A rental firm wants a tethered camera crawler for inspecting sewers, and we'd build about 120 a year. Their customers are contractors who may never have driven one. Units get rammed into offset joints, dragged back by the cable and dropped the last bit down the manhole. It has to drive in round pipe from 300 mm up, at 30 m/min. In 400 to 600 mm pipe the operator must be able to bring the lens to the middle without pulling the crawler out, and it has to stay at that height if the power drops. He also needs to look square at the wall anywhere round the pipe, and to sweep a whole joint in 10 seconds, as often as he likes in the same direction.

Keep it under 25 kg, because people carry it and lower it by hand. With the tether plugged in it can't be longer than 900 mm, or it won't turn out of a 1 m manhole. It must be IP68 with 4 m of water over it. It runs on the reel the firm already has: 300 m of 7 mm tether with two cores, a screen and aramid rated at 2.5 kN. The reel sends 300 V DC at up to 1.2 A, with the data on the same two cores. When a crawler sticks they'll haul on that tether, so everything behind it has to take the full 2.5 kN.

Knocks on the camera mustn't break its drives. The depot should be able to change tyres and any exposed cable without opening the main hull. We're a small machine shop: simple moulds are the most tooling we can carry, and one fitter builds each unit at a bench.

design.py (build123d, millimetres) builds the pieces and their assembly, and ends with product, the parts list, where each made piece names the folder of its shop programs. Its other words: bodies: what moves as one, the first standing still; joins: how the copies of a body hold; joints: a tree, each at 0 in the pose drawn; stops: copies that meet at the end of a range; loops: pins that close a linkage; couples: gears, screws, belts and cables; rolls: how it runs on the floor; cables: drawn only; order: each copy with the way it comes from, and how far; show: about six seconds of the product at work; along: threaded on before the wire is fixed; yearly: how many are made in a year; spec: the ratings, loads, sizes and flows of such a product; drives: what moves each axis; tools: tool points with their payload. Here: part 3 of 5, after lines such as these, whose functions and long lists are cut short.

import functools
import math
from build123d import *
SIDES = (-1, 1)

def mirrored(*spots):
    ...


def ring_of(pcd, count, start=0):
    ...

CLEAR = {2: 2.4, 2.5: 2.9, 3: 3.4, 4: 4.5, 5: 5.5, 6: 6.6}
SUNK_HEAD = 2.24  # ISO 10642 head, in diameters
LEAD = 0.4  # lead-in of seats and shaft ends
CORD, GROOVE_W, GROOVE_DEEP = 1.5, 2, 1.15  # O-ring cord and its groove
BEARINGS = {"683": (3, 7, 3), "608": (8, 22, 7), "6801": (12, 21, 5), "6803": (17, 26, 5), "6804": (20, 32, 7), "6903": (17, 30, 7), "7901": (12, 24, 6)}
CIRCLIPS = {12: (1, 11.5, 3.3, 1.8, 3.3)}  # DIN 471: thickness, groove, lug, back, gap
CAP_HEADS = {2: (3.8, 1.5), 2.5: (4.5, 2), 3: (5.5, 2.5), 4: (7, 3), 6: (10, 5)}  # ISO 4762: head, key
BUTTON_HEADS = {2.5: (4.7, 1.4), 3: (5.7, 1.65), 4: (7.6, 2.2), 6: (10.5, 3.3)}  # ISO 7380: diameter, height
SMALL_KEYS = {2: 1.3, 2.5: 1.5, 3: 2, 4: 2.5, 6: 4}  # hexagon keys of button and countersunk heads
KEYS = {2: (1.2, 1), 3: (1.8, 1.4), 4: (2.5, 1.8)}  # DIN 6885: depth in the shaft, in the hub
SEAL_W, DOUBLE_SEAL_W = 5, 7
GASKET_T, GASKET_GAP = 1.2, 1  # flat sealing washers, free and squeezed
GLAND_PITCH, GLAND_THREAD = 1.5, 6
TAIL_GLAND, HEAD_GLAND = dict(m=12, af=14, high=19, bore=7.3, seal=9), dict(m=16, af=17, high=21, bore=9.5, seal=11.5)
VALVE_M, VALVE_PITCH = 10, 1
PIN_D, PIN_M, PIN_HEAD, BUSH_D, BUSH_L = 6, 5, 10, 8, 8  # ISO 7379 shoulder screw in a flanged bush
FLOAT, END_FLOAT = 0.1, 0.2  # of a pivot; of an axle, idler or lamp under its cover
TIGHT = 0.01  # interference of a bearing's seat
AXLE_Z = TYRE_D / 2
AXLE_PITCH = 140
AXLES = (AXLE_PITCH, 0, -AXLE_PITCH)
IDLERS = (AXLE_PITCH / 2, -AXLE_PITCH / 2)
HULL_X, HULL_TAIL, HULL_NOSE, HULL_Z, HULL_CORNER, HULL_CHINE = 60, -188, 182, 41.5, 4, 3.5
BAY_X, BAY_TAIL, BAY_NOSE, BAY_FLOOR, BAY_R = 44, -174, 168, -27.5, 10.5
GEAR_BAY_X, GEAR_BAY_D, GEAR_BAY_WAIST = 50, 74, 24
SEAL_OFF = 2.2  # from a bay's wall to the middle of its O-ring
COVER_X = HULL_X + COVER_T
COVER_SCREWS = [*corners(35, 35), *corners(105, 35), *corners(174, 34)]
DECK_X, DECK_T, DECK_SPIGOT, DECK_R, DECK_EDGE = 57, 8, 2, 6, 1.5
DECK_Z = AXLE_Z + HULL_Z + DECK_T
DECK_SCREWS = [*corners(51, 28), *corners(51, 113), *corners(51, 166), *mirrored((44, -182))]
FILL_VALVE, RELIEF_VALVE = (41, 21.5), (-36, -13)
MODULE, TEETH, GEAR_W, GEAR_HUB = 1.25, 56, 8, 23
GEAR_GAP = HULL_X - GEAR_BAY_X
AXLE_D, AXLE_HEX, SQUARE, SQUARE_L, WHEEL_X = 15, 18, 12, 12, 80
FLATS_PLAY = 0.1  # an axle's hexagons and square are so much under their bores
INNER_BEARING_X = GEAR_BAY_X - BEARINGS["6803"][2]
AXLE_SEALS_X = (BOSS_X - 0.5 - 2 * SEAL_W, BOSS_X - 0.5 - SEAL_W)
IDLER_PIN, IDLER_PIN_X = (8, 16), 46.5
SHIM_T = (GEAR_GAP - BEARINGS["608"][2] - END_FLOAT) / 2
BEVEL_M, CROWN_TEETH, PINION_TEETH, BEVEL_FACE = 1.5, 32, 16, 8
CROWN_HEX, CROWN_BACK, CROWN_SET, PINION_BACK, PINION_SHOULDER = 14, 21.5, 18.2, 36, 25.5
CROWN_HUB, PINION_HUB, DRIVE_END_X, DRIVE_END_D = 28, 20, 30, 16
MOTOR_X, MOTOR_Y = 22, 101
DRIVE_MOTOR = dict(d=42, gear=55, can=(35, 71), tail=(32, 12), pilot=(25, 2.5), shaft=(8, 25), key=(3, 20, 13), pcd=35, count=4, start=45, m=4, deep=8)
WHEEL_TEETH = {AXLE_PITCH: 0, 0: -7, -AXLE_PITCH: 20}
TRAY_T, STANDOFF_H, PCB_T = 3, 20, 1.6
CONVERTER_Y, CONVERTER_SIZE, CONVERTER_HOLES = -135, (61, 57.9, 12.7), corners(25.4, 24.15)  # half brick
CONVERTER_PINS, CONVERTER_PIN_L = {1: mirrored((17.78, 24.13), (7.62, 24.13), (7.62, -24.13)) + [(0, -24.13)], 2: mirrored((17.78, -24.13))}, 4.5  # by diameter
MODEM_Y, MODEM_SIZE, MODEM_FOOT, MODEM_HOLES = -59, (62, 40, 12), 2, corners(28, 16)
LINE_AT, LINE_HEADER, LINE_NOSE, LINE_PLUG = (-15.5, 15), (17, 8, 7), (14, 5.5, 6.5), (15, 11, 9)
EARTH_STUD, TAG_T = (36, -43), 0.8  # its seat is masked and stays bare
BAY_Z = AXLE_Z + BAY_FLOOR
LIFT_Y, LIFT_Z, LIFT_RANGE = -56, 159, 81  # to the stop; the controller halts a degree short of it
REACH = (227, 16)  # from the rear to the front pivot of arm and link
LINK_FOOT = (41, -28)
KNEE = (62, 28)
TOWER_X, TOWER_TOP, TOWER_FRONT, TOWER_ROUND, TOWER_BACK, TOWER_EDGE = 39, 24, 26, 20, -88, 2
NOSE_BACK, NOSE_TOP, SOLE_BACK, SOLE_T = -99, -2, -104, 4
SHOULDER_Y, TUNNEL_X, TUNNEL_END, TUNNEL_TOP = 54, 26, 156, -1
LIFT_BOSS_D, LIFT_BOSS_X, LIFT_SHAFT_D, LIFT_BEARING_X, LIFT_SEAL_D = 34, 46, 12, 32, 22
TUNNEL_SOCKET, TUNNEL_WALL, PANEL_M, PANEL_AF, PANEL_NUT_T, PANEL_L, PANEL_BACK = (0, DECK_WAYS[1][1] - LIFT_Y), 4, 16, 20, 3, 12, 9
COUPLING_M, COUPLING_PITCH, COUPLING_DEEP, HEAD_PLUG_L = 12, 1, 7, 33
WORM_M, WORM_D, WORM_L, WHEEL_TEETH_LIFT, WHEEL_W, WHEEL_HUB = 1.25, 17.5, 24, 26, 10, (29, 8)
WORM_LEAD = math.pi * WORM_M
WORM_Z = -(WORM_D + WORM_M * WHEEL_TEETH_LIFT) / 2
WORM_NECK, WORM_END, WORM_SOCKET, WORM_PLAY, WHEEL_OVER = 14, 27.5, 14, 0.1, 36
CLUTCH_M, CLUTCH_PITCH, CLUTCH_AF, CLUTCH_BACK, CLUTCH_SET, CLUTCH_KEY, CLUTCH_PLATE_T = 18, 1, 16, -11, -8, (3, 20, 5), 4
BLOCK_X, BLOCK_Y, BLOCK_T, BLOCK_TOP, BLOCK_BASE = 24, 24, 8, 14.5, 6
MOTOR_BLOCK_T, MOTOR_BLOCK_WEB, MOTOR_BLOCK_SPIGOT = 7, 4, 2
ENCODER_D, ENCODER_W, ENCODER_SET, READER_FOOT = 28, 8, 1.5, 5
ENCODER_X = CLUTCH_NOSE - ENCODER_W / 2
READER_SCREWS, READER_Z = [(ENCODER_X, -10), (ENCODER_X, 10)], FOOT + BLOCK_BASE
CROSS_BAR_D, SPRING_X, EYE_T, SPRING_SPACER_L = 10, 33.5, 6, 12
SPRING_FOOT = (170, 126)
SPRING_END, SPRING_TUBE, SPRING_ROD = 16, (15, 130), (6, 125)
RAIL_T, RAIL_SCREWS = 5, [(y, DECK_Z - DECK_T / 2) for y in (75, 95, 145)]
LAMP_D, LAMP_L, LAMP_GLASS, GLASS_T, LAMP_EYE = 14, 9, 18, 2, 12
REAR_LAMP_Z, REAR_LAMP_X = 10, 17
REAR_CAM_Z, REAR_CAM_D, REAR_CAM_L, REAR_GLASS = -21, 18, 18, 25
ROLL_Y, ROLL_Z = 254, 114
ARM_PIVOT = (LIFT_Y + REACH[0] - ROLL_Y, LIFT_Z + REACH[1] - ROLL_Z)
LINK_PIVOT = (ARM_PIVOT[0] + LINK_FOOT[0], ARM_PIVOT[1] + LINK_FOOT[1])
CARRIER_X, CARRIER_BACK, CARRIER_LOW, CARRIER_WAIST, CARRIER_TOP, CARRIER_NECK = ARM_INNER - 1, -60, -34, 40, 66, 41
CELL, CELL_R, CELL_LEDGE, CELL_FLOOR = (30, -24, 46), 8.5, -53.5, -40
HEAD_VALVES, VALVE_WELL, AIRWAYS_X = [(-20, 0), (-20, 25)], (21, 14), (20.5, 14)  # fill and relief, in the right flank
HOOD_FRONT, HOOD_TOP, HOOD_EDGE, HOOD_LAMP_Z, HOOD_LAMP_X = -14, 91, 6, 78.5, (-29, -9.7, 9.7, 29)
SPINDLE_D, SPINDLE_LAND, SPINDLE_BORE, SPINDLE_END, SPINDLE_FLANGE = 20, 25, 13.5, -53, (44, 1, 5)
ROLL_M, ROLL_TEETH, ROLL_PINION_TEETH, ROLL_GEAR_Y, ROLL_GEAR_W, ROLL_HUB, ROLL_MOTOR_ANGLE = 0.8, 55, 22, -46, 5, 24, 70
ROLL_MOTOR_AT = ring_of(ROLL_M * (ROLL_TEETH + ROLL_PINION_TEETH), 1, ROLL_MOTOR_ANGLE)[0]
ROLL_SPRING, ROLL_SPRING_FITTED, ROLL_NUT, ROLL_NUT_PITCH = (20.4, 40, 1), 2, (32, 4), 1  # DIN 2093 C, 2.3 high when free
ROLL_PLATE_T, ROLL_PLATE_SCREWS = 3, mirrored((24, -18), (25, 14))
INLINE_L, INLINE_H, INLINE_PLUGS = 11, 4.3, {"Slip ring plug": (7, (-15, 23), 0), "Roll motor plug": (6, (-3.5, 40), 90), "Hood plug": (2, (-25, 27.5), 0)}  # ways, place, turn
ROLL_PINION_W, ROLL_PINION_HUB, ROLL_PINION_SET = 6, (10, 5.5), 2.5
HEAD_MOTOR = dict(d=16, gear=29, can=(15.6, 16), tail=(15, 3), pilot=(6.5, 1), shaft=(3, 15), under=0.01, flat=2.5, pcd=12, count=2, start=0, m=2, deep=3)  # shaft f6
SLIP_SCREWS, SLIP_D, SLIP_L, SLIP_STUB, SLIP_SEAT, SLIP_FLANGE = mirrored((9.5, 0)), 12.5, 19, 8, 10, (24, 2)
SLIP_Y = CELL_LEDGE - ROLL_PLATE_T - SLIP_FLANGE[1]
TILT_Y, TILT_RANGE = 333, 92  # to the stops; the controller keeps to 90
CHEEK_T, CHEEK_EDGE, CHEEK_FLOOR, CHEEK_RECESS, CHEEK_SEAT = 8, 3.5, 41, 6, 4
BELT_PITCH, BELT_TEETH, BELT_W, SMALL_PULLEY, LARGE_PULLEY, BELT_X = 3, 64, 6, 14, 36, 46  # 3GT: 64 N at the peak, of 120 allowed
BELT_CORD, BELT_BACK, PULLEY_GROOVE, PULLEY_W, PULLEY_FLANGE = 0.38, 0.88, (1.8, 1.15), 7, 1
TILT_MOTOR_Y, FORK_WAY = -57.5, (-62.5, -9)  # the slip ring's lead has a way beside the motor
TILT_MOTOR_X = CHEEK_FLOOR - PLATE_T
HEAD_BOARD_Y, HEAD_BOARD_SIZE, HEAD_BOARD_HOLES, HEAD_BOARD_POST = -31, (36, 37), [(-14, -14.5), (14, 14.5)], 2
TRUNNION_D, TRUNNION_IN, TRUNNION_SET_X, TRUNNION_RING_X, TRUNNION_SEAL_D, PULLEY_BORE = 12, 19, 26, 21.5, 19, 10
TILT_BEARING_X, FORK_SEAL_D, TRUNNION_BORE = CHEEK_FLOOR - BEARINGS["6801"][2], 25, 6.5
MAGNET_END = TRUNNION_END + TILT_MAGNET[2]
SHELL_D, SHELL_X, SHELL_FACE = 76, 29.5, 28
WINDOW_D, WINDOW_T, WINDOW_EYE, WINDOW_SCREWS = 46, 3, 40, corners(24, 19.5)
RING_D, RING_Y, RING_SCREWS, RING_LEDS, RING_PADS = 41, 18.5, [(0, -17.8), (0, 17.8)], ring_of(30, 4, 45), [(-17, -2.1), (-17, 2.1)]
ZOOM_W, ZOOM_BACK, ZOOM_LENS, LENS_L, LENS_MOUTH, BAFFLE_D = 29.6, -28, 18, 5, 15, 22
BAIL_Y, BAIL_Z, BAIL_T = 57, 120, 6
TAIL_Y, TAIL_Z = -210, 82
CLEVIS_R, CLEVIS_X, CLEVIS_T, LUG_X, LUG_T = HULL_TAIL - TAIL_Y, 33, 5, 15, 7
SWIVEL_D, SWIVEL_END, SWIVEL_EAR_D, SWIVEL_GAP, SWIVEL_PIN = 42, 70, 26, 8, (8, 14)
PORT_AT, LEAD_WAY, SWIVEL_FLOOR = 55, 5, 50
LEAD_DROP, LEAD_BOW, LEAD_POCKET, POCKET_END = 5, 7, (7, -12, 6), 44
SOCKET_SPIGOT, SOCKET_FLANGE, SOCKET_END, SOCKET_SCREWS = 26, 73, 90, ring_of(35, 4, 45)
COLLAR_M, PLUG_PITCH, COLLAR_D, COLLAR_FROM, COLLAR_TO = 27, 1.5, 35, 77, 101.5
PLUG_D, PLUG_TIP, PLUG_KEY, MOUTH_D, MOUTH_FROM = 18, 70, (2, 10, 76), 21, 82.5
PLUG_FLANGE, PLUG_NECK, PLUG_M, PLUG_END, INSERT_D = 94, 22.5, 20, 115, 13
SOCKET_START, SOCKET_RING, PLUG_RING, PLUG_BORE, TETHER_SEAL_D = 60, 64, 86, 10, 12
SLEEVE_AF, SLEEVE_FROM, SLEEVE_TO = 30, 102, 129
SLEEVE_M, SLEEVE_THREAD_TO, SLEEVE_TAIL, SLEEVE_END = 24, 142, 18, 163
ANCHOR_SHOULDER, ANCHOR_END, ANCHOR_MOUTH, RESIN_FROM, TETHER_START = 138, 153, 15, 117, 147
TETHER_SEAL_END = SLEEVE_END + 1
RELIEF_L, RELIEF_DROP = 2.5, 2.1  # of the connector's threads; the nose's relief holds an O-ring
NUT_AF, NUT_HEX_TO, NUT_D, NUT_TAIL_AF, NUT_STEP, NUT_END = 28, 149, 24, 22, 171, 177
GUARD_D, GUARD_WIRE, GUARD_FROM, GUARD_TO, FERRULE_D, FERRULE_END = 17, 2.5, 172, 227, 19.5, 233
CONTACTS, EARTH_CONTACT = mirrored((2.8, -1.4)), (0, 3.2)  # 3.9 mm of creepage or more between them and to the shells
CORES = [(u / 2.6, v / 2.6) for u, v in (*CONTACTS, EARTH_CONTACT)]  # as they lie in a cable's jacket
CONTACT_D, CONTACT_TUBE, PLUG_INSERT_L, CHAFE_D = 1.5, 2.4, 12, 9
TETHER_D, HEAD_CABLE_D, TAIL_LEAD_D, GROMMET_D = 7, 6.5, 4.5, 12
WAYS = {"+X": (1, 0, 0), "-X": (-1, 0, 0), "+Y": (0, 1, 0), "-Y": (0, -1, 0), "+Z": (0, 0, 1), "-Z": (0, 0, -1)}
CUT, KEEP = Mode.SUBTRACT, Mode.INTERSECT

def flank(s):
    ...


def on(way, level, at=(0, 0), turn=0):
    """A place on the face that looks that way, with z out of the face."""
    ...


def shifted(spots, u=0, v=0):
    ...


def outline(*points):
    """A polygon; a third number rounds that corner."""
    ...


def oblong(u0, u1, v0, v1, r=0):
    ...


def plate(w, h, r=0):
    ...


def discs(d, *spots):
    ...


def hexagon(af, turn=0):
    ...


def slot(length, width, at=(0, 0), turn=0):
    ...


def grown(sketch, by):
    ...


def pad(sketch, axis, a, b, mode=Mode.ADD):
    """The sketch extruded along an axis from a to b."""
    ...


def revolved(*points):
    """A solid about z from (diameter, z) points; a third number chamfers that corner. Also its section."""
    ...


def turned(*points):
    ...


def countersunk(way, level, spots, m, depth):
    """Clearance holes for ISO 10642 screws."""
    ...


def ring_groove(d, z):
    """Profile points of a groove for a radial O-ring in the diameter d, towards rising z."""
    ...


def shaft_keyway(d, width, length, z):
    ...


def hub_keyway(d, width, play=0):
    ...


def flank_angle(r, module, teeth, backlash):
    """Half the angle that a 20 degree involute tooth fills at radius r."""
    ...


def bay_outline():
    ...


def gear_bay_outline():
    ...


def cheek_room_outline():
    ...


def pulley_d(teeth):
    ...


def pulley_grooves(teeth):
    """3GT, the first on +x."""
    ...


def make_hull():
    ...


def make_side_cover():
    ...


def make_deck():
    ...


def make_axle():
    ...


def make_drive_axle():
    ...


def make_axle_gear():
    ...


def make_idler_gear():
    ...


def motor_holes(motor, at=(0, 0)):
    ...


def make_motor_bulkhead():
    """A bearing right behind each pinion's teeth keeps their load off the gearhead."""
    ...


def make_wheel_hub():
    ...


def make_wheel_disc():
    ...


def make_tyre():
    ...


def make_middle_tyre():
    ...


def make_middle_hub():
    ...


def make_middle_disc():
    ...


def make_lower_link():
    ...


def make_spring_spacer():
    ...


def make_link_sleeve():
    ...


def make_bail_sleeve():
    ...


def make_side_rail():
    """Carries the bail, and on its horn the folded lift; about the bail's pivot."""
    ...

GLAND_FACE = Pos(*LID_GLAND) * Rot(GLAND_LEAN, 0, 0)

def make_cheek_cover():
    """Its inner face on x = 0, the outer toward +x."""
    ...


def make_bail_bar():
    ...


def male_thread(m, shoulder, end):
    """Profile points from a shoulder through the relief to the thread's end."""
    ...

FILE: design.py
def make_socket_barrel():
    """The tether's connector parts all have z running rearward from the swivel's pivot."""
    d, start = SOCKET_SPIGOT - 0.05, SOCKET_START
    with BuildPart() as barrel:
        turned((PLUG_D, start), (d, start, 0.6), *ring_groove(d, SOCKET_RING), (d, SWIVEL_END), (SWIVEL_D, SWIVEL_END), (SWIVEL_D, SOCKET_FLANGE, 0.5),
               *male_thread(COLLAR_M, SOCKET_FLANGE, SOCKET_END), (MOUTH_D, SOCKET_END, 0.6), (MOUTH_D, MOUTH_FROM), (PLUG_D, MOUTH_FROM, 0.3))
        pad(hub_keyway(PLUG_D, PLUG_KEY[0], FLOAT), "Z", start, SOCKET_END, CUT)
        countersunk("+Z", SOCKET_FLANGE, SOCKET_SCREWS, 3, SOCKET_FLANGE - SWIVEL_END)
    return barrel.part


NOSE_ROOM = [(PLUG_BORE, PLUG_FLANGE), (INSERT_D - 1, PLUG_FLANGE), (INSERT_D - 1, PLUG_TIP + PLUG_INSERT_L)]


def make_plug_nose():
    d, land, flange, step = PLUG_D - 0.05, MOUTH_D - 0.05, COLLAR_M - PLUG_PITCH - 0.3, MOUTH_FROM + 0.5
    with BuildPart() as nose:
        turned((INSERT_D, PLUG_TIP), (d, PLUG_TIP, 0.6), (d, step), (land, step, 0.6), *ring_groove(land, PLUG_RING), (land, SOCKET_END), (flange, SOCKET_END), (flange, PLUG_FLANGE),
               (PLUG_NECK, PLUG_FLANGE), (PLUG_NECK, SLEEVE_FROM), *male_thread(PLUG_M, SLEEVE_FROM, PLUG_END), (PLUG_BORE, PLUG_END, 0.8), *NOSE_ROOM, (INSERT_D, PLUG_TIP + PLUG_INSERT_L))
        shaft_keyway(PLUG_D, *PLUG_KEY)
    return nose.part


def make_plug_collar():
    with BuildPart() as collar:
        turned((COLLAR_M, MOUTH_FROM), (COLLAR_M + 0.5, MOUTH_FROM), (COLLAR_M + 0.5, COLLAR_FROM, LEAD), (COLLAR_D, COLLAR_FROM, 1), (COLLAR_D, COLLAR_TO, 2),
               (PLUG_NECK + 0.3, COLLAR_TO), (PLUG_NECK + 0.3, PLUG_FLANGE),
               (COLLAR_M - PLUG_PITCH, PLUG_FLANGE), (COLLAR_M - PLUG_PITCH, SOCKET_END + 1), (COLLAR_M, SOCKET_END + 1))
    return collar.part


def make_anchor_cone():
    """It is cast on the tether at the bench, mouth up; the sleeve then clamps it on the nose, and takes the pull on its shoulder."""
    d, tail = PLUG_M - PLUG_PITCH - 0.2, TETHER_SEAL_D - 0.2
    with BuildPart() as cone:
        turned((ANCHOR_MOUTH, PLUG_END), (d, PLUG_END, 0.3), (d, ANCHOR_SHOULDER, LEAD), (tail, ANCHOR_SHOULDER), (tail, ANCHOR_END, 0.3), (TETHER_D, ANCHOR_END), (TETHER_D, TETHER_START))
    return cone.part


def make_plug_sleeve():
    over, mouth, core, front = SLEEVE_AF * 1.14, PLUG_M - RELIEF_DROP + 2 * GROOVE_DEEP, PLUG_M - PLUG_PITCH, SLEEVE_FROM + END_FLOAT
    with BuildPart() as body:
        turned((PLUG_M, SLEEVE_FROM + RELIEF_L), (mouth, SLEEVE_FROM + RELIEF_L), (mouth, front, 0.3), (over, front, 2), (over, SLEEVE_TO, 1),
               *male_thread(SLEEVE_M, SLEEVE_TO, SLEEVE_THREAD_TO), (SLEEVE_TAIL, SLEEVE_THREAD_TO), (SLEEVE_TAIL, SLEEVE_END, 0.5), (TETHER_SEAL_D, SLEEVE_END),
               (TETHER_SEAL_D, ANCHOR_SHOULDER), (core, ANCHOR_SHOULDER), (core, PLUG_END + 2), (PLUG_M, PLUG_END + 2))
        pad(discs(40) - hexagon(SLEEVE_AF), "Z", SLEEVE_FROM, SLEEVE_TO, CUT)
    return body.part

def make_plug_nut():
    """It only steps down toward the tether, so the bail finds nothing to hook into."""
    over, core, tip = NUT_AF * 1.14, SLEEVE_M - PLUG_PITCH, NUT_TAIL_AF - 0.5
    with BuildPart() as nut:
        turned((SLEEVE_M, SLEEVE_TO), (NUT_AF, SLEEVE_TO), (over, SLEEVE_TO + 5), (over, NUT_HEX_TO, 2), (NUT_D, NUT_HEX_TO),
               (NUT_D, NUT_STEP, 0.5), (tip, NUT_STEP), (tip, NUT_END, 0.5), (GUARD_D, NUT_END), (GUARD_D, GUARD_FROM),
               (CHAFE_D, GUARD_FROM), (CHAFE_D, TETHER_SEAL_END), (SLEEVE_TAIL + 0.5, TETHER_SEAL_END), (SLEEVE_TAIL + 0.5, SLEEVE_THREAD_TO + 4),
               (core, SLEEVE_THREAD_TO + 4), (core, SLEEVE_THREAD_TO + 1), (SLEEVE_M, SLEEVE_THREAD_TO + 1))
        pad(discs(40) - hexagon(NUT_AF), "Z", SLEEVE_TO, NUT_HEX_TO, CUT)
        pad(discs(40) - hexagon(NUT_TAIL_AF), "Z", NUT_HEX_TO + 1, NUT_STEP, CUT)
    return nut.part


def make_guard_ferrule():
    with BuildPart() as ferrule:
        turned((GUARD_D, GUARD_TO - 7), (GUARD_D + 0.6, GUARD_TO - 7), (FERRULE_D, GUARD_TO - 3), (FERRULE_D, FERRULE_END, 2), (CHAFE_D, FERRULE_END, 0.8), (CHAFE_D, GUARD_TO), (GUARD_D, GUARD_TO))
    return ferrule.part


# ================================================================ bought parts
def round_part(*points):
    with BuildPart() as part:
        add(revolved(*points)[0])
    return part.part


def ring(bore, outside, a, b):
    return round_part((bore, a), (outside, a), (outside, b), (bore, b))


def make_washer(bore, outside, thick):
    return ring(bore, outside, 0, thick)


def make_gasket(bore, outside):
    """At its free thickness, about the middle of its gap."""
    return ring(bore, outside, (GASKET_GAP - GASKET_T) / 2, (GASKET_GAP + GASKET_T) / 2)


def shank(m, length):
    return [(0, -length), (m, -length, 0.12 * m)]


def make_cap_screw(m, length):
    head, key = CAP_HEADS[m]
    with BuildPart() as screw:
        add(revolved(*shank(m, length), (m, 0), (head, 0), (head, m, 0.1 * m), (0, m))[0])
        pad(hexagon(key), "Z", 0.45 * m, m, CUT)
    return screw.part


def make_sunk_screw(m, length):
    head = SUNK_HEAD * m
    with BuildPart() as screw:
        add(revolved(*shank(m, length), (m, (m - head) / 2), (head, 0), (0, 0))[0])
        pad(hexagon(SMALL_KEYS[m]), "Z", -0.44 * m, 0, CUT)
    return screw.part


def make_button_screw(m, length):
    head, high = BUTTON_HEADS[m]
    with BuildPart() as screw:
        add(revolved(*shank(m, length), (m, 0), (0, 0))[0])
        with BuildSketch(Plane.XZ):
            with BuildLine():
                Polyline((head / 4, high), (0, high), (0, 0), (head / 2, 0), (head / 2, 0.15 * high))
                RadiusArc((head / 4, high), (head / 2, 0.15 * high), head / 2)
            make_face()
        revolve(axis=Axis.Z)
        pad(hexagon(SMALL_KEYS[m]), "Z", 0.3 * high, high, CUT)
    return screw.part


def make_set_screw(m, length):
    with BuildPart() as screw:
        add(revolved(*shank(m, length), (m, 0), (0, 0))[0])
        pad(hexagon(m / 2), "Z", -0.39 * min(m, length), 0, CUT)
    return screw.part


def make_shoulder_screw(length):
    """ISO 7379; the shoulder seats on z = 0."""
    d, top = PIN_D - 0.02, length + 4.5
    with BuildPart() as screw:
        add(revolved(*shank(PIN_M, 9.5), (PIN_M, -2.4), (3.86, -2.4), (3.86, 0), (d, 0, 0.18), (d, length), (PIN_HEAD, length), (PIN_HEAD, top, 0.4), (0, top))[0])
        pad(hexagon(3), "Z", top - 2.4, top, CUT)
    return screw.part


def make_bush(d):
    end, outside = BUSH_L - FLOAT, d + BUSH_D - PIN_D
    return round_part((d + 0.04, 0), (d + 6, 0), (d + 6, 1), (outside, 1), (outside, end, 0.4), (d + 0.04, end))


def make_dowel(d, length):
    return round_part((0, 0), (d, 0, 0.1 * d), (d, length, 0.1 * d), (0, length))


def make_pulling_dowel(d, length):
    """ISO 8735: a screw in its thread draws it from a blind hole."""
    with BuildPart() as pin:
        add(make_dowel(d, length))
        pad(discs(4), "Z", length - d, length, CUT)
    return pin.part


def make_grooved_pin(d, length):
    """ISO 8745, as driven in: three grooves swell its upper half."""
    with BuildPart() as pin:
        add(revolved((0, 0), (d, 0, 0.1 * d), (d, 0.6 * length), (d + 0.08, 0.6 * length + 1), (d + 0.08, length, 0.1 * d), (0, length))[0])
        pad(discs(0.15 * d, *ring_of(d, 3)), "Z", 0.6 * length, length, CUT)
    return pin.part


def make_key(width, length):
    """DIN 6885 A, as it lies in its keyway along z, from the keyway's floor on x = 0."""
    with BuildPart() as key:
        pad(slot(length, width, turn=90), "X", 0, width)
    return key.part


def make_circlip(shaft):
    thick, groove, lug, back, gap = CIRCLIPS[shaft]
    with BuildPart() as clip:
        pad(discs(groove + 1.6 * back, (0, 0.2 * back)) + oblong(-gap / 2 - lug, gap / 2 + lug, -groove, -0.3 * groove), "Z", 0, thick)
        pad(discs(groove + 2 * lug) - discs(groove) - oblong(-gap / 2, gap / 2, -groove, 0), "Z", 0, thick, KEEP)
    return clip.part


def make_disc_spring(bore, outside, thick, fitted):
    """As the nuts have pressed it; its outer edge lies on z = 0."""
    return round_part((bore, fitted - thick), (outside - 1, 0), (outside, 0), (outside, thick), (bore + 1, fitted), (bore, fitted))


def make_roll_nut():
    d, high = ROLL_NUT
    with BuildPart() as nut:
        pad(discs(d) - discs(SPINDLE_D) - discs(2.5, *ring_of((d + SPINDLE_D) / 2, 2)), "Z", 0, high)
    return nut.part


def make_worm_wheel():
    """Throated: each gap is what the worm's thread sweeps out, so the two touch along a line. The first tooth lies on +x."""
    worm, pitch, face, (hub, end), slope = WORM_D / 2, WORM_M * WHEEL_TEETH_LIFT / 2, WHEEL_W / 2, WHEEL_HUB, math.tan(math.radians(20))

    def flank_point(z, side, deep):  # where the thread touches, so deep inside the pitch circle
        high = worm + deep
        r = math.hypot(z, high)
        along = side * (WORM_LEAD / 4 + 0.05 - (r - worm) * slope) + WORM_M / 2 * math.atan2(z, high)
        touch = deep / (side * slope * high / r + WORM_M / 2 * z / r ** 2)
        return Vector(pitch - deep, touch, z).rotate(Axis.Z, math.degrees((along - touch) / pitch))

    def gap(z):
        root, rim, apex = math.sqrt((worm + 1.25 * WORM_M) ** 2 - z * z) - worm, -1.2 * WORM_M, (pitch + 3 * WORM_M, 0, z)
        a, b = ([flank_point(z, side, root + (rim - root) * k / 4) for k in range(5)] for side in SIDES)
        floor = [Vector(p.X, p.Y).normalized() * (pitch - root) + Vector(0, 0, z) for p in (a[0], b[0])]
        lines = [Edge.make_line(p, q) for p, q in ((a[0], floor[0]), floor, (floor[1], b[0]), (b[-1], apex), (apex, a[-1]))]
        return Wire([*lines[:3], Edge.make_spline(b), *lines[3:], Edge.make_spline(a[::-1])])

    cutter = Solid.make_loft([gap(k * (face + 0.5) / 2) for k in range(-2, 3)])
    with BuildPart() as wheel:
        pad(discs(WHEEL_OVER), "Z", -face, face)
        Torus(worm + pitch, worm - WORM_M, mode=CUT)
        with PolarLocations(0, WHEEL_TEETH_LIFT, 180 / WHEEL_TEETH_LIFT):
            add(cutter, mode=CUT)
        pad(discs(hub), "Z", face, end)
        pad(discs(CLUTCH_M + 0.05), "Z", -face, end, CUT)
    return wheel.part


def make_thin_nut(m, af, high):
    with BuildPart() as nut:
        pad(hexagon(af) - discs(m), "Z", 0, high)
    return nut.part


def race_d(name):
    bore, outside, _ = BEARINGS[name]
    return bore + 0.32 * (outside - bore)


def make_inner_ring(name):
    bore, _, wide = BEARINGS[name]
    return round_part((bore, 0, 0.3), (race_d(name), 0), (race_d(name), wide), (bore, wide, 0.3))


def make_outer_ring(name):
    """With the balls, behind shields that lie below the faces."""
    bore, outside, wide = BEARINGS[name]
    inside, rim = race_d(name) + 0.1, outside - 0.24 * (outside - bore)
    return round_part((inside, 0.3), (rim, 0.3), (rim, 0), (outside, 0, 0.3), (outside, wide, 0.3), (rim, wide), (rim, wide - 0.3), (inside, wide - 0.3))


def make_lip_seal(shaft, outside):
    """Its open side toward +z."""
    room = outside - shaft
    section = [(0.93, 0), (1, 0.1), (1, 1), (0.76, 1), (0.72, 0.28), (0.4, 0.28), (0.5, 0.7), (0.4, 0.95), (0.25, 0.95), (0, 0.72), (0.22, 0.28), (0.25, 0)]
    return round_part(*[(shaft + a * room, b * SEAL_W) for a, b in section])


def make_double_seal(shaft, outside, wide=DOUBLE_SEAL_W):
    """Two lips that face opposite ways."""
    half = [(1, 0), (0.76, 0), (0.72, 0.42), (0.4, 0.42), (0.5, 0.2), (0.4, 0.04), (0.25, 0.04), (0, 0.2), (0.22, 0.45)]
    return round_part(*[(shaft + a * (outside - shaft), b * wide) for a, b in half + [(a, 1 - b) for a, b in reversed(half)]])


def make_o_ring(bore):
    with BuildPart() as seal:
        Torus((bore + CORD) / 2, CORD / 2)
    return seal.part


def make_cover_seal(room, off=SEAL_OFF):
    """An O-ring as it lies in the groove round a room; the groove's face is z = 0."""
    path = grown(room, off).face().outer_wire().moved(Pos(0, 0, CORD / 2 - GROOVE_DEEP))
    with BuildPart() as seal:
        with BuildSketch(Plane(path @ 0, z_dir=path % 0)) as cord:
            Circle(CORD / 2)
        sweep(cord.sketch, path)
    return seal.part


def make_gland(m, af, high, bore, seal):
    """Body and dome nut, tightened; the thread points to -z."""
    neck, dome, nut = af - 2.4, af - 0.6, high - 7
    with BuildPart() as gland:
        add(revolved((0, -GLAND_THREAD), (m, -GLAND_THREAD, 0.7), (m, 0), (neck, 0), (neck, nut), (dome, nut), (dome, high, 2.4), (0, high))[0])
        for a, b in ((0, 4.6), (5.6, nut)):
            pad(hexagon(af), "Z", a, b)
        pad(discs(bore), "Z", -GLAND_THREAD, high, CUT)
        pad(discs(seal), "Z", 5, high - 3, CUT)
    return gland.part


def make_gland_seal(gland, cable):
    return ring(cable, gland["seal"], 5, gland["high"] - 3)


def make_head_socket():
    """Its flange seats on z = 0; its lead is potted in at the back."""
    with BuildPart() as socket:
        add(revolved((0, -PANEL_BACK), (13, -PANEL_BACK, 1), (13, 0), (PANEL_M, 0), (PANEL_M, PANEL_L, 0.7), (COUPLING_M, PANEL_L), (COUPLING_M, PANEL_L - COUPLING_DEEP), (0, PANEL_L - COUPLING_DEEP))[0])
        pad(hexagon(PANEL_AF, 30), "Z", -PANEL_NUT_T, 0)
    return socket.part


def make_head_plug():
    """Moulded on the cable; its fluted coupling seats on z = 0."""
    with BuildPart() as plug:
        add(revolved((0, -COUPLING_DEEP), (COUPLING_M, -COUPLING_DEEP, 0.6), (COUPLING_M, 0), (14.5, 0, 0.5), (14.5, 9, 0.5), (11, 9), (11, 10), (12, 10), (12, 18),
                     (8.5, HEAD_PLUG_L, 0.5), (0, HEAD_PLUG_L))[0])
        pad(discs(1.2, *ring_of(15, 18)), "Z", 0, 9, CUT)
    return plug.part


def make_grommet():
    return round_part((TAIL_LEAD_D, -CLEVIS_T), (GROMMET_D + 0.2, -CLEVIS_T, 0.5), (GROMMET_D + 0.2, 0), (15, 0), (15, 1.5, 0.5), (TAIL_LEAD_D + 4, 1.5), (TAIL_LEAD_D + 1.2, -1), (TAIL_LEAD_D, 1.5 - CLEVIS_T))


def make_lead_sleeve():
    return ring(TRUNNION_BORE - 1, TRUNNION_BORE + 0.2, TRUNNION_IN, MAGNET_END)


def make_lens_baffle():
    """Pressed against the window, it keeps the lamp ring's light and both its reflections out of the lens."""
    back, lip, front = RING_Y + PCB_T, RING_Y + LENS_L, SHELL_FACE - WINDOW_T + 0.3
    return round_part((ZOOM_LENS, back), (BAFFLE_D - 1, back), (BAFFLE_D, front), (LENS_MOUTH, front), (LENS_MOUTH, lip), (ZOOM_LENS, lip))


def make_inline_plug(ways):
    """Plug and socket, mated; the wires run along y."""
    wide = 1.25 * ways + 3.2
    with BuildPart() as housings:
        pad(oblong(-wide / 2, wide / 2, -INLINE_L / 2, INLINE_L / 2 - 2), "Z", 0, INLINE_H)
        pad(plate(wide - 1.4, INLINE_L), "Z", 0.6, INLINE_H - 0.6)
    return housings.part


def make_rotor_sleeve():
    """It drives the slip ring's rotor from the spindle."""
    with BuildPart() as sleeve:
        pad(discs(SLIP_SEAT + 0.2) - discs(SLIP_STUB - 0.3) - oblong(0, SLIP_SEAT, -0.4, 0.4), "Z", SLIP_L + 1, SLIP_L + 8)
    return sleeve.part


def make_earth_tag():
    with BuildPart() as tag:
        pad(discs(6) + oblong(0, 10, -1.5, 1.5) - discs(3.2), "Z", 0, TAG_T)
        pad(discs(3.2, (0, 1.6)), "X", 6, 11)
    return tag.part


def valve_body(af, high, inlet, *top):
    with BuildPart() as valve:
        add(revolved(*shank(VALVE_M, 8), (VALVE_M, high), *top)[0])
        pad(hexagon(af, 30), "Z", 0, high)
        pad(discs(inlet), "Z", -8, 0, CUT)
    return valve.part


def make_fill_valve():
    return valve_body(13, 8, 3, (VALVE_M, 15), (7.7, 15), (7.7, 23, 0.5), (0, 23))


def make_valve_cap():
    return round_part((7.7, 15), (11, 15), (11, 25, 1.5), (0, 25), (0, 23), (7.7, 23))


def make_relief_valve():
    return valve_body(14, 4, 5, (12, 4), (12, 9, 1.5), (5, 9), (5, 6), (0, 6))


def make_standoff():
    with BuildPart() as post:
        add(revolved(*shank(3, 6), (3, 0), (0, 0))[0])
        pad(hexagon(5.5), "Z", 0, STANDOFF_H)
        pad(discs(3), "Z", STANDOFF_H - 6, STANDOFF_H, CUT)
    return post.part


def motor_length(motor):
    return motor["gear"] + motor["can"][1] + motor["tail"][1]


def make_motor_case(motor):
    """Gearhead, motor and encoder behind the face z = 0."""
    d, gear, (can, long), (tail, _), (pilot, high) = (motor[k] for k in ("d", "gear", "can", "tail", "pilot"))
    bore, end = motor["shaft"][0] + 0.06, -motor_length(motor)
    with BuildPart() as case:
        add(revolved((0, end), (tail, end, 0.5), (tail, -gear - long), (can, -gear - long), (can, -gear), (d, -gear), (d, 0, 0.3), (pilot, 0), (pilot, high, 0.3),
                     (bore, high), (bore, 2 - gear / 2), (bore + 2, 2 - gear / 2), (bore + 2, -gear / 2), (0, -gear / 2))[0])
        pad(discs(motor["m"], *motor_holes(motor)), "Z", -motor["deep"], 0, CUT)
    return case.part


def make_motor_shaft(motor):
    """Its keyway or flat faces +x."""
    (d, long), end = motor["shaft"], -motor["gear"] / 2
    ground = d - motor.get("under", 0)
    with BuildPart() as shaft:
        add(revolved((0, end), (d + 2, end), (d + 2, end + 1.95), (ground, end + 1.95), (ground, long, 0.3), (0, long))[0])
        if "key" in motor:
            shaft_keyway(d, *motor["key"])
        else:
            pad(oblong(motor["flat"] - d / 2, d, -d, d), "Z", motor["pilot"][1] + 2, long, CUT)
    return shaft.part


def bevel_gear(teeth, mate, bore, hub, back):
    """A straight bevel gear about z from its apex; the first gap lies on +x."""
    cone = math.atan2(teeth, mate)
    reach = BEVEL_M * math.hypot(teeth, mate) / 2
    toe, virtual = 1 - BEVEL_FACE / reach, teeth / math.cos(cone)

    def heel(depth, scale=1):  # (diameter, z) at so many modules outside the pitch cone
        return scale * BEVEL_M * (teeth + 2 * depth * math.cos(cone)), scale * BEVEL_M * (mate / 2 - depth * math.sin(cone))

    def gap(z):
        side = []
        for depth in (-1.25, -0.45, 0, 0.35, 0.7, 1.2):
            angle = math.pi / teeth - flank_angle(BEVEL_M * (virtual / 2 + depth), BEVEL_M, virtual, 0.12) / math.cos(cone)
            r = heel(depth)[0] / 2 * z / heel(depth)[1]
            side.append((r * math.cos(angle), r * math.sin(angle)))
        return Pos(0, 0, z) * outline(*[(u, -v) for u, v in side], *reversed(side))

    with BuildPart() as cutter:
        loft([gap(heel(1, toe)[1] - 0.5).face(), gap(heel(-1.6)[1]).face()], ruled=True)
    with BuildPart() as gear:
        add(revolved((bore, heel(-1.6, toe)[1]), heel(-1.6, toe), heel(1, toe), heel(1), heel(-1.6), (hub, heel(-1.6)[1]), (hub, back, 0.5), (bore, back))[0])
        with PolarLocations(0, teeth):
            add(cutter.part, mode=CUT)
    return gear.part


def make_bevel_wheel():
    """Its set screw lies on +x, over a flat of the hexagon."""
    with BuildPart() as gear:
        add(bevel_gear(CROWN_TEETH, PINION_TEETH, CROWN_HEX - 1, CROWN_HUB, CROWN_BACK))
        pad(discs(4, (0, CROWN_SET)), "X", 0, CROWN_HUB, CUT)
        pad(hexagon(CROWN_HEX, 90), "Z", 0, CROWN_BACK, CUT)
    return gear.part


def make_bevel_pinion():
    """Its keyway lies on -x, under a tooth."""
    bore = DRIVE_MOTOR["shaft"][0]
    with BuildPart() as gear:
        add(Rot(0, 0, 180 / PINION_TEETH) * bevel_gear(PINION_TEETH, CROWN_TEETH, bore, BEARINGS["6803"][0] + TIGHT, PINION_BACK))
        pad(discs(PINION_HUB) - discs(bore), "Z", PINION_SHOULDER - 0.5, PINION_SHOULDER)
        pad(Rot(0, 0, 180) * hub_keyway(bore, DRIVE_MOTOR["key"][0]), "Z", 0, PINION_BACK, CUT)
    return gear.part


BELT_R = [n * BELT_PITCH / 2 / math.pi for n in (SMALL_PULLEY, LARGE_PULLEY)]
BELT_LEAN = math.asin((BELT_R[0] - BELT_R[1]) / -TILT_MOTOR_Y)
BELT_RUN = -TILT_MOTOR_Y * math.cos(BELT_LEAN)
BELT_WRAP = BELT_R[1] * (math.pi - 2 * BELT_LEAN)


def belt_point(s, h):
    """The point s along the loop from the top of the small pulley, h outside the pitch line; the large pulley is at the origin."""
    (small, large), a = BELT_R, BELT_LEAN
    if s < BELT_RUN:
        return TILT_MOTOR_Y + (small + h) * math.sin(a) + s * math.cos(a), (small + h) * math.cos(a) - s * math.sin(a)
    if s < BELT_RUN + BELT_WRAP:
        t = math.pi / 2 - a - (s - BELT_RUN) / large
        return (large + h) * math.cos(t), (large + h) * math.sin(t)
    if s < 2 * BELT_RUN + BELT_WRAP:
        u, v = belt_point(2 * BELT_RUN + BELT_WRAP - s, h)
        return u, -v
    t = a - math.pi / 2 - (s - 2 * BELT_RUN - BELT_WRAP) / small
    return TILT_MOTOR_Y + (small + h) * math.cos(t), (small + h) * math.sin(t)


def make_belt():
    """3GT; a tooth lies at the far end of each pulley."""
    first, tooth = BELT_RUN + BELT_WRAP / 2, [(-0.85, -0.36), (-0.35, -1.4), (0.35, -1.4), (0.85, -0.36)]
    length = 2 * BELT_RUN + BELT_WRAP + BELT_R[0] * (math.pi + 2 * BELT_LEAN)
    inside = [belt_point((first + k * length / BELT_TEETH + u) % length, h) for k in range(BELT_TEETH) for u, h in tooth]
    (u1, v1), (u2, v2) = belt_point(0, BELT_BACK), belt_point(BELT_RUN, BELT_BACK)
    with BuildSketch() as band:
        with BuildLine():
            Line((u1, v1), (u2, v2))
            ThreePointArc((u2, v2), (BELT_R[1] + BELT_BACK, 0), (u2, -v2))
            Line((u2, -v2), (u1, -v1))
            ThreePointArc((u1, -v1), (TILT_MOTOR_Y - BELT_R[0] - BELT_BACK, 0), (u1, v1))
        make_face()
        add(outline(*reversed(inside)), mode=CUT)
    with BuildPart() as belt:
        pad(band.sketch, "Z", -BELT_W / 2, BELT_W / 2)
    return belt.part


def make_motor_pulley():
    """With one flange, toward +z; its set screw's hole runs along +x through a groove."""
    over, face = pulley_d(SMALL_PULLEY), PULLEY_W / 2
    with BuildPart() as pulley:
        pad(discs(over) - pulley_grooves(SMALL_PULLEY), "Z", -face, face)
        pad(discs(over + 3), "Z", face, face + PULLEY_FLANGE)
        pad(discs(HEAD_MOTOR["shaft"][0]), "Z", -face, face + PULLEY_FLANGE, CUT)
        pad(discs(2.5), "X", 0, over, CUT)
    return pulley.part


def spring_eye():
    """About z, with its neck along +x."""
    with BuildPart() as eye:
        pad(discs(12) + oblong(0, SPRING_END - 3, -4.8, 4.8) - discs(PIN_D + 0.1), "Z", -EYE_T / 2, EYE_T / 2)
        pad(discs(10.8), "X", SPRING_END - 3, SPRING_END)
    return eye.part


def make_spring_tube():
    d, long = SPRING_TUBE
    with BuildPart() as tube:
        add(spring_eye())
        add(on("+X", SPRING_END) * revolved((0, 0), (d, 0, 2), (d, long, 1), (SPRING_ROD[0] + 0.1, long), (SPRING_ROD[0] + 0.1, 6), (0, 6))[0])
    return tube.part


def make_spring_rod():
    with BuildPart() as rod:
        add(spring_eye())
        pad(discs(SPRING_ROD[0]), "X", SPRING_END, SPRING_END + SPRING_ROD[1])
    return rod.part


def make_encoder_ring():
    """A magnetic rim beside a hub whose set screw lies on +x."""
    with BuildPart() as rotor:
        add(revolved((LIFT_SHAFT_D, -ENCODER_W / 2), (ENCODER_D, -ENCODER_W / 2), (ENCODER_D, -1), (20, -1), (20, ENCODER_W / 2), (LIFT_SHAFT_D, ENCODER_W / 2))[0])
        pad(discs(3, (0, ENCODER_SET)), "X", 0, ENCODER_D, CUT)
    return rotor.part


def make_encoder_reader():
    with BuildPart() as reader:
        pad(plate(10, 28, 2) - discs(CLEAR[3], *shifted(READER_SCREWS, -ENCODER_X)), "Z", 0, READER_FOOT)
        pad(plate(10, 12, 1), "Z", READER_FOOT, -READER_Z - ENCODER_D / 2 - 0.5)
    return reader.part


def make_slip_ring_stator():
    flange, thick = SLIP_FLANGE
    with BuildPart() as stator:
        add(revolved((0, 0), (flange, 0), (flange, thick), (SLIP_D, thick), (SLIP_D, SLIP_L, 0.5), (6.06, SLIP_L), (6.06, 4), (0, 4))[0])
        countersunk("-Z", 0, SLIP_SCREWS, 2, thick)
    return stator.part


def make_slip_ring_rotor():
    return round_part((0, 4), (6, 4), (6, SLIP_L + 0.2), (SLIP_STUB - 0.06, SLIP_L + 0.2), (SLIP_STUB - 0.06, SLIP_L + 8, 0.5), (0, SLIP_L + 8))


def make_glass(d, thick):
    return round_part((0, 0), (d, 0), (d, -thick, 0.2), (0, -thick))


def make_lamp():
    """A potted LED with its reflector, facing +z."""
    return round_part((0, -LAMP_L), (LAMP_D, -LAMP_L, 0.3), (LAMP_D, 0), (LAMP_EYE, 0), (4, -4), (3, -2.5), (0, -2))


def make_rear_camera():
    return round_part((0, -REAR_CAM_L), (REAR_CAM_D, -REAR_CAM_L, 0.3), (REAR_CAM_D, 0), (13, 0), (8, -2), (5, -1.2), (0, -1))


def make_zoom_camera():
    with BuildPart() as camera:
        pad(plate(ZOOM_W, ZOOM_W, 6.2), "Y", ZOOM_BACK, RING_Y)
        add(on("+Y", RING_Y) * revolved((0, 0), (ZOOM_LENS, 0), (ZOOM_LENS, LENS_L, 0.5), (LENS_MOUTH, LENS_L), (13, 3), (7, 4), (0, 4.3))[0])
    return camera.part


def make_converter():
    w, h, high = CONVERTER_SIZE
    with BuildPart() as brick:
        pad(plate(w, h, 2) - discs(CLEAR[3], *CONVERTER_HOLES), "Z", 0, high)
        for d, spots in CONVERTER_PINS.items():
            pad(discs(d, *spots), "Z", high, high + CONVERTER_PIN_L)
    return brick.part


def make_modem():
    (w, h, high), top = MODEM_SIZE, MODEM_SIZE[2] + LINE_HEADER[2]
    with BuildPart() as modem:
        pad(plate(w, h, 2) - discs(CLEAR[3], *MODEM_HOLES), "Z", 0, MODEM_FOOT)
        pad(plate(w - 14, h, 1), "Z", MODEM_FOOT, high)
        pad(Pos(*LINE_AT) * plate(*LINE_HEADER[:2]), "Z", high, top)
        pad(Pos(*LINE_AT) * plate(*LINE_NOSE[:2]), "Z", top - LINE_NOSE[2], top, CUT)
    return modem.part


def make_line_plug():
    """A screw terminal plug that seats on z = 0."""
    with BuildPart() as plug:
        pad(plate(*LINE_PLUG[:2], 0.5), "Z", 0, LINE_PLUG[2])
        pad(plate(LINE_NOSE[0] + 0.04, LINE_NOSE[1] + 0.04), "Z", 0.3 - LINE_NOSE[2], 0)
        pad(discs(3, *[(k * 5.08, LINE_PLUG[2] / 2) for k in (-1, 0, 1)]), "Y", -LINE_PLUG[1] / 2, 2 - LINE_PLUG[1] / 2, CUT)
    return plug.part


SOCKET_INSERT_L = PLUG_TIP - 0.5 - SOCKET_START


def make_socket_insert():
    """Its rib lies in the keyway that guides the plug."""
    with BuildPart() as insert:
        pad(discs(PLUG_D - 0.05) + hub_keyway(PLUG_D - 0.05, PLUG_KEY[0]), "Z", 0, SOCKET_INSERT_L)
        pad(discs(CONTACT_D - 0.04, *CONTACTS, EARTH_CONTACT), "Z", 0, SOCKET_INSERT_L, CUT)
    return insert.part


def make_contact_pin(proud):
    """The crawler's side has the pins; the earth's is the longest, and makes first."""
    return make_dowel(CONTACT_D, SOCKET_INSERT_L + proud)


def make_plug_insert():
    with BuildPart() as insert:
        pad(discs(INSERT_D - 0.05), "Z", 0, PLUG_INSERT_L)
        pad(discs(CONTACT_D + 0.2, *CONTACTS, EARTH_CONTACT), "Z", 0, 2, CUT)
        pad(discs(CONTACT_TUBE - 0.04, *CONTACTS, EARTH_CONTACT), "Z", 2, PLUG_INSERT_L, CUT)
    return insert.part


def make_contact_socket():
    """The tether's side, which can be live, has sunk sockets that grip the pins."""
    bore = CONTACT_D - 0.04
    return round_part((bore, 2, 0.2), (CONTACT_TUBE, 2), (CONTACT_TUBE, PLUG_INSERT_L), (0, PLUG_INSERT_L), (0, 9), (bore, 9))


def make_chafe_sleeve():
    return ring(TETHER_D, CHAFE_D + 0.2, TETHER_SEAL_END, FERRULE_END)


def make_tether_seal():
    """As the nut has squeezed it, from 13 mm to 11."""
    return ring(TETHER_D, TETHER_SEAL_D, ANCHOR_END, TETHER_SEAL_END)


def make_plug_potting():
    """The cone of resin and spread aramid, round the three cores."""
    top = TETHER_D + (ANCHOR_MOUTH - TETHER_D) * (TETHER_START - RESIN_FROM) / (TETHER_START - PLUG_END)
    with BuildPart() as resin:
        add(revolved((0, RESIN_FROM), (top, RESIN_FROM), (TETHER_D, TETHER_START), (0, TETHER_START))[0])
        pad(discs(1.6, *CORES), "Z", RESIN_FROM, TETHER_START, CUT)
    return resin.part


def make_nose_potting():
    """Round the three cores, from the back of the contacts."""
    with BuildPart() as resin:
        add(revolved((0, SLEEVE_FROM), (PLUG_BORE, SLEEVE_FROM), *NOSE_ROOM, (0, PLUG_TIP + PLUG_INSERT_L))[0])
        pad(discs(2, *CONTACTS, EARTH_CONTACT), "Z", PLUG_TIP, SLEEVE_FROM, CUT)
    return resin.part


def make_swivel_potting():
    """Round the tail lead and its three cores, up to the back of the socket."""
    with BuildPart() as resin:
        pad(discs(SOCKET_SPIGOT), "Z", SWIVEL_FLOOR, SOCKET_START)
        pad(Pos(0, -LEAD_DROP) * (discs(LEAD_WAY) - discs(TAIL_LEAD_D)), "Z", POCKET_END + 1.5, SWIVEL_FLOOR)
        for (u, v), contact in zip(CORES, (*CONTACTS, EARTH_CONTACT)):
            loft([(Pos(u, v - LEAD_DROP, SWIVEL_FLOOR) * discs(1.9)).face(), (Pos(*contact, SOCKET_START) * discs(1.9)).face()], mode=CUT)
    return resin.part


def make_spring_guard():
    """Close-wound wire, its ends ground to size."""
    pitch, d = GUARD_WIRE - 0.1, GUARD_D - GUARD_WIRE
    with BuildPart() as guard:
        with BuildSketch(Plane.XZ):
            with Locations(*[(d / 2, NUT_END + k * pitch) for k in range(int((GUARD_TO - 5 - NUT_END) / pitch) + 1)]):
                Circle(GUARD_WIRE / 2)
            for a, b in ((GUARD_FROM, NUT_END - 0.5), (GUARD_TO - 7, GUARD_TO)):
                add(oblong((d - GUARD_WIRE) / 2 - 0.05, GUARD_D / 2 + 0.05, a, b))
        revolve(axis=Axis.Z)
    return guard.part


# ================================================================ places
HULL = Pos(0, 0, AXLE_Z)
LIFT = Pos(0, LIFT_Y, LIFT_Z)
WORM = LIFT * Pos(0, 0, WORM_Z)
CARRIER = Pos(0, ROLL_Y, ROLL_Z)
HEAD = Pos(0, TILT_Y, ROLL_Z)
BAIL = Pos(0, BAIL_Y, BAIL_Z)
CLEVIS = Pos(0, TAIL_Y, TAIL_Z)
TAIL = CLEVIS * on("-Y", 0)
FLIP = Rot(180, 0, 0)
TOOTH = 360 / TEETH
LINK_LEAN = math.degrees(math.atan2(REACH[1], REACH[0]))
SPRING_TOP = (LIFT_Y + KNEE[0], LIFT_Z + KNEE[1])
SPRING_LEAN = math.degrees(math.atan2(SPRING_FOOT[1] - SPRING_TOP[1], SPRING_FOOT[0] - SPRING_TOP[0]))
SPRING_MID_X = SPRING_X + FLOAT / 2 + EYE_T / 2


def up(z):
    return Pos(0, 0, z)


def each(frame, way, level, spots, turn=0):
    return [frame * on(way, level, at, turn) for at in spots]


def flanks(frame, x, spots=((0, 0),), turn=0):
    """Places that look outward at x from the middle, the left ones first."""
    return [at for s in SIDES for at in each(frame, flank(s), s * x, spots, turn)]


def axles(x, ys=AXLES):
    return [HULL * on(flank(s), s * x, (y, 0), s * TOOTH * WHEEL_TEETH[y] + 90 * (s + 1)) for s in SIDES for y in ys]


def idlers(x):
    return flanks(HULL, x, [(y, 0) for y in IDLERS], TOOTH / 2)


def within(places, z, spots=((0, 0),)):
    return [at * Pos(u, v, z) for at in places for u, v in spots]


def set_screws(places, r, z, way="+X"):
    """Set screws in hubs, their outer ends at radius r."""
    return [at * on(way, sum(WAYS[way]) * r, (0, z)) for at in places]


def keyed(d, width, length, z):
    """A key in its shaft's keyway."""
    return Pos(d / 2 - KEYS[width][0], 0, z) * make_key(width, length)


def inline_plug(name):
    ways, at, turn = INLINE_PLUGS[name]
    return on("+Z", ROLL_PLATE_T, at, turn) * make_inline_plug(ways)


OUTER_AXLES = (AXLE_PITCH, -AXLE_PITCH)
GEAR_X = GEAR_BAY_X + GEAR_GAP / 2
IDLER_X = GEAR_X - END_FLOAT / 2
WHEELS, MIDDLES = axles(WHEEL_X, OUTER_AXLES), axles(WHEEL_X, (0,))
DRIVE_AXLES = axles(GEAR_X, AXLES[:1])
CROWNS = [at * Rot(0, 0, -90) for at in axles(MOTOR_X, AXLES[:1])]
MOTOR_TURNS = (180, 0)  # both keys face inward, and a tooth of each pinion stands in a gap of its wheel
DRIVE_MOTORS = [HULL * on("+Y", MOTOR_Y, (s * MOTOR_X, 0), turn) for s, turn in zip(SIDES, MOTOR_TURNS)]
DRIVE_SHAFTS = [at * Rot(0, 0, 180) for at in DRIVE_MOTORS]
PINIONS = [at * up(AXLE_PITCH - MOTOR_Y) * FLIP for at in DRIVE_MOTORS]

WORM_PLACE = WORM * on("+Y", 0, turn=-90)
LIFT_MOTOR_PLACE = WORM * on("-Y", BLOCK_Y + MOTOR_BLOCK_T, turn=90)
SHAFT = LIFT * on("+X", 0)
ENCODER = LIFT * on("+X", ENCODER_X, turn=-90)
SPINDLE = CARRIER * on("+Y", 0)
ROLL_MOTOR, TILT_MOTOR = CARRIER * on("+Y", CELL_LEDGE - ROLL_PLATE_T, ROLL_MOTOR_AT), HEAD * on("+X", TILT_MOTOR_X, (TILT_MOTOR_Y, 0), 90)
ROLL_PINION, ROLL_PLATE = CARRIER * on("+Y", ROLL_GEAR_Y + ROLL_GEAR_W - ROLL_PINION_W, ROLL_MOTOR_AT), CARRIER * on("-Y", CELL_LEDGE)
ROLL_GEAR_TURN = (180 - ROLL_MOTOR_ANGLE - 180 / ROLL_PINION_TEETH) * ROLL_PINION_TEETH / ROLL_TEETH - ROLL_MOTOR_ANGLE  # into mesh
SLIP_RING = CARRIER * on("+Y", SLIP_Y)
MOTOR_PULLEY, TILT_SHAFT = HEAD * on("+X", BELT_X, (TILT_MOTOR_Y, 0), 90) * FLIP, HEAD * on("+X", 0)  # the pulleys' flanges lie on opposite sides of the belt
HEAD_BOARD = HEAD * on("-X", -CHEEK_FLOOR - HEAD_BOARD_POST, (HEAD_BOARD_Y, 0))
REAR_LAMPS = each(LIFT, "-Y", TOWER_BACK, mirrored((REAR_LAMP_X, REAR_LAMP_Z)))
HOOD_LAMPS = each(CARRIER, "+Y", HOOD_FRONT, [(x, HOOD_LAMP_Z) for x in HOOD_LAMP_X])
REAR_CAMERA, WINDOW = LIFT * on("-Y", NOSE_BACK, (0, REAR_CAM_Z)), HEAD * on("+Y", SHELL_FACE)
REAR_BEZEL, HOOD_BEZEL = LIFT * on("-Y", TOWER_BACK, (0, REAR_LAMP_Z)), CARRIER * on("+Y", HOOD_FRONT, (0, HOOD_LAMP_Z))
VALVE_SEATS = each(HULL, "-Y", HULL_TAIL, [FILL_VALVE, RELIEF_VALVE]) + each(CARRIER, "+X", CARRIER_X - VALVE_WELL[1], HEAD_VALVES)
GLAND_SEATS = [on("+Y", BAY_TAIL, (0, TAIL_Z - LEAD_DROP)), CARRIER * Pos(0, CARRIER_BACK, 0) * GLAND_FACE * on("-Y", 0, turn=30)]
PANEL = LIFT * on("+Z", TUNNEL_TOP - TUNNEL_WALL - GASKET_GAP, TUNNEL_SOCKET)
(FILL, RELIEF, HEAD_FILL, HEAD_RELIEF), GLANDS = within(VALVE_SEATS, GASKET_GAP), within(GLAND_SEATS, GASKET_GAP)
FRONT_PIVOTS = flanks(CARRIER, CARRIER_X, [ARM_PIVOT, LINK_PIVOT])
LINK_FEET, BAIL_FEET = flanks(LIFT, LIFT_BOSS_X, [LINK_FOOT]), flanks(BAIL, DECK_X + RAIL_T)
KEEPER = WORM * on("-Y", -BLOCK_Y)
EARTH = Pos(*EARTH_STUD, BAY_Z) * Rot(0, 0, 90)
POWER_BOARD, MODEM = Pos(0, CONVERTER_Y, BAY_Z + CONVERTER_SIZE[2]), Pos(0, MODEM_Y, BAY_Z + TRAY_T)
LINE = MODEM * Pos(*LINE_AT, MODEM_SIZE[2] + LINE_HEADER[2])

if __name__ == "__main__":
    axle, drive_axle, axle_gear, idler_gear, side_cover = make_axle(), make_drive_axle(), make_axle_gear(), make_idler_gear(), make_side_cover()
    wheel_hub, wheel_disc, wheel_tyre = make_wheel_hub(), make_wheel_disc(), make_tyre()
    middle_hub, middle_disc, middle_tyre = make_middle_hub(), make_middle_disc(), make_middle_tyre()
    lower_link, side_rail, bail_bar = make_lower_link(), make_side_rail(), make_bail_bar()
    link_sleeve, bail_sleeve, spring_spacer = make_link_sleeve(), make_bail_sleeve(), make_spring_spacer()
    cheek_cover, bevel_wheel, bevel_pinion = make_cheek_cover(), make_bevel_wheel(), make_bevel_pinion()
    side_seal, cheek_seal = make_cover_seal(gear_bay_outline()), make_cover_seal(cheek_room_outline())
    cap, sunk, button, grub = (functools.cache(f) for f in (make_cap_screw, make_sunk_screw, make_button_screw, make_set_screw))
    inner, outer, lip_seal, o_ring, circlip = (functools.cache(f) for f in (make_inner_ring, make_outer_ring, make_lip_seal, make_o_ring, make_circlip))
    bush, lamp, lamp_glass, standoff = make_bush(PIN_D), make_lamp(), make_glass(LAMP_GLASS, GLASS_T), make_standoff()
    washer = functools.cache(make_washer)
    seal_level = -GROOVE_DEEP / 2

    assembly = Compound(children=[
        HULL * make_hull(),  # Hull-1
        *[at * side_cover for at in flanks(HULL, HULL_X)],  # Side cover
        *[at * side_seal for at in flanks(HULL, HULL_X)],  # Side O-ring
        *[at * sunk(4, 12) for at in flanks(HULL, COVER_X, COVER_SCREWS)],  # Cover screw
        up(DECK_Z) * make_deck(),  # Deck-1
        up(DECK_Z - DECK_T) * make_cover_seal(bay_outline()),  # Deck O-ring-1
        *[at * sunk(4, 16) for at in each(up(0), "+Z", DECK_Z, DECK_SCREWS)],  # Deck screw
        *[at * make_gasket(VALVE_M, 14) for at in VALVE_SEATS],  # Valve gasket
        *[at * make_fill_valve() for at in (FILL, HEAD_FILL)],  # Fill valve
        *[at * make_valve_cap() for at in (FILL, HEAD_FILL)],  # Valve cap
        *[at * make_relief_valve() for at in (RELIEF, HEAD_RELIEF)],  # Relief valve
        GLAND_SEATS[0] * make_gasket(TAIL_GLAND["m"], 16),  # Gland gasket-1
        GLANDS[0] * make_gland(**TAIL_GLAND),  # Cable gland-1
        GLANDS[0] * make_gland_seal(TAIL_GLAND, TAIL_LEAD_D),  # Tail gland seal-1
        *[at * make_gasket(PANEL_M, 19.5) for at in (PANEL, GLAND_SEATS[1])],  # Head cable gasket
        GLANDS[1] * make_gland(**HEAD_GLAND),  # Head gland-1
        GLANDS[1] * make_gland_seal(HEAD_GLAND, HEAD_CABLE_D),  # Head gland seal-1
        PANEL * make_head_socket(),  # Head socket-1
        PANEL * up(GASKET_GAP + TUNNEL_WALL) * make_thin_nut(PANEL_M, PANEL_AF, PANEL_NUT_T),  # Head socket nut-1
        PANEL * up(PANEL_L) * make_head_plug(),  # Head plug-1

        *[at * drive_axle for at in DRIVE_AXLES],  # Drive axle
        *[at * axle for at in axles(GEAR_X, AXLES[1:])],  # Axle
        *[at * axle_gear for at in axles(GEAR_X)],  # Axle gear
        *[at * inner("6803") for at in axles(INNER_BEARING_X)],  # Hull bearing inner ring
        *[at * outer("6803") for at in axles(INNER_BEARING_X)],  # Hull bearing outer ring
        *[at * inner("6903") for at in axles(HULL_X + END_FLOAT)],  # Cover bearing inner ring
        *[at * outer("6903") for at in axles(HULL_X + END_FLOAT)],  # Cover bearing outer ring
        *[at * FLIP * lip_seal(AXLE_D, 24) for at in axles(AXLE_SEALS_X[1])],  # Inner axle seal
        *[at * lip_seal(AXLE_D, 24) for at in axles(AXLE_SEALS_X[1])],  # Outer axle seal
        *[at * idler_gear for at in idlers(IDLER_X)],  # Idler gear
        *[at * make_dowel(*IDLER_PIN) for at in idlers(IDLER_PIN_X)],  # Idler pin
        *[at * inner("608") for at in idlers(GEAR_BAY_X + SHIM_T)],  # Idler bearing inner ring
        *[at * outer("608") for at in idlers(GEAR_BAY_X + SHIM_T)],  # Idler bearing outer ring
        *[at * washer(IDLER_PIN[0], 14, SHIM_T) for at in idlers(GEAR_BAY_X) + idlers(HULL_X - END_FLOAT - SHIM_T)],  # Idler shim
        *[at * bevel_wheel for at in CROWNS],  # Bevel wheel
        *[at * grub(4, 6) for at in set_screws(CROWNS, (CROWN_HEX - FLATS_PLAY) / 2 + 6, CROWN_SET)],  # Bevel set screw
        HULL * Pos(0, MOTOR_Y, 0) * make_motor_bulkhead(),  # Motor bulkhead-1
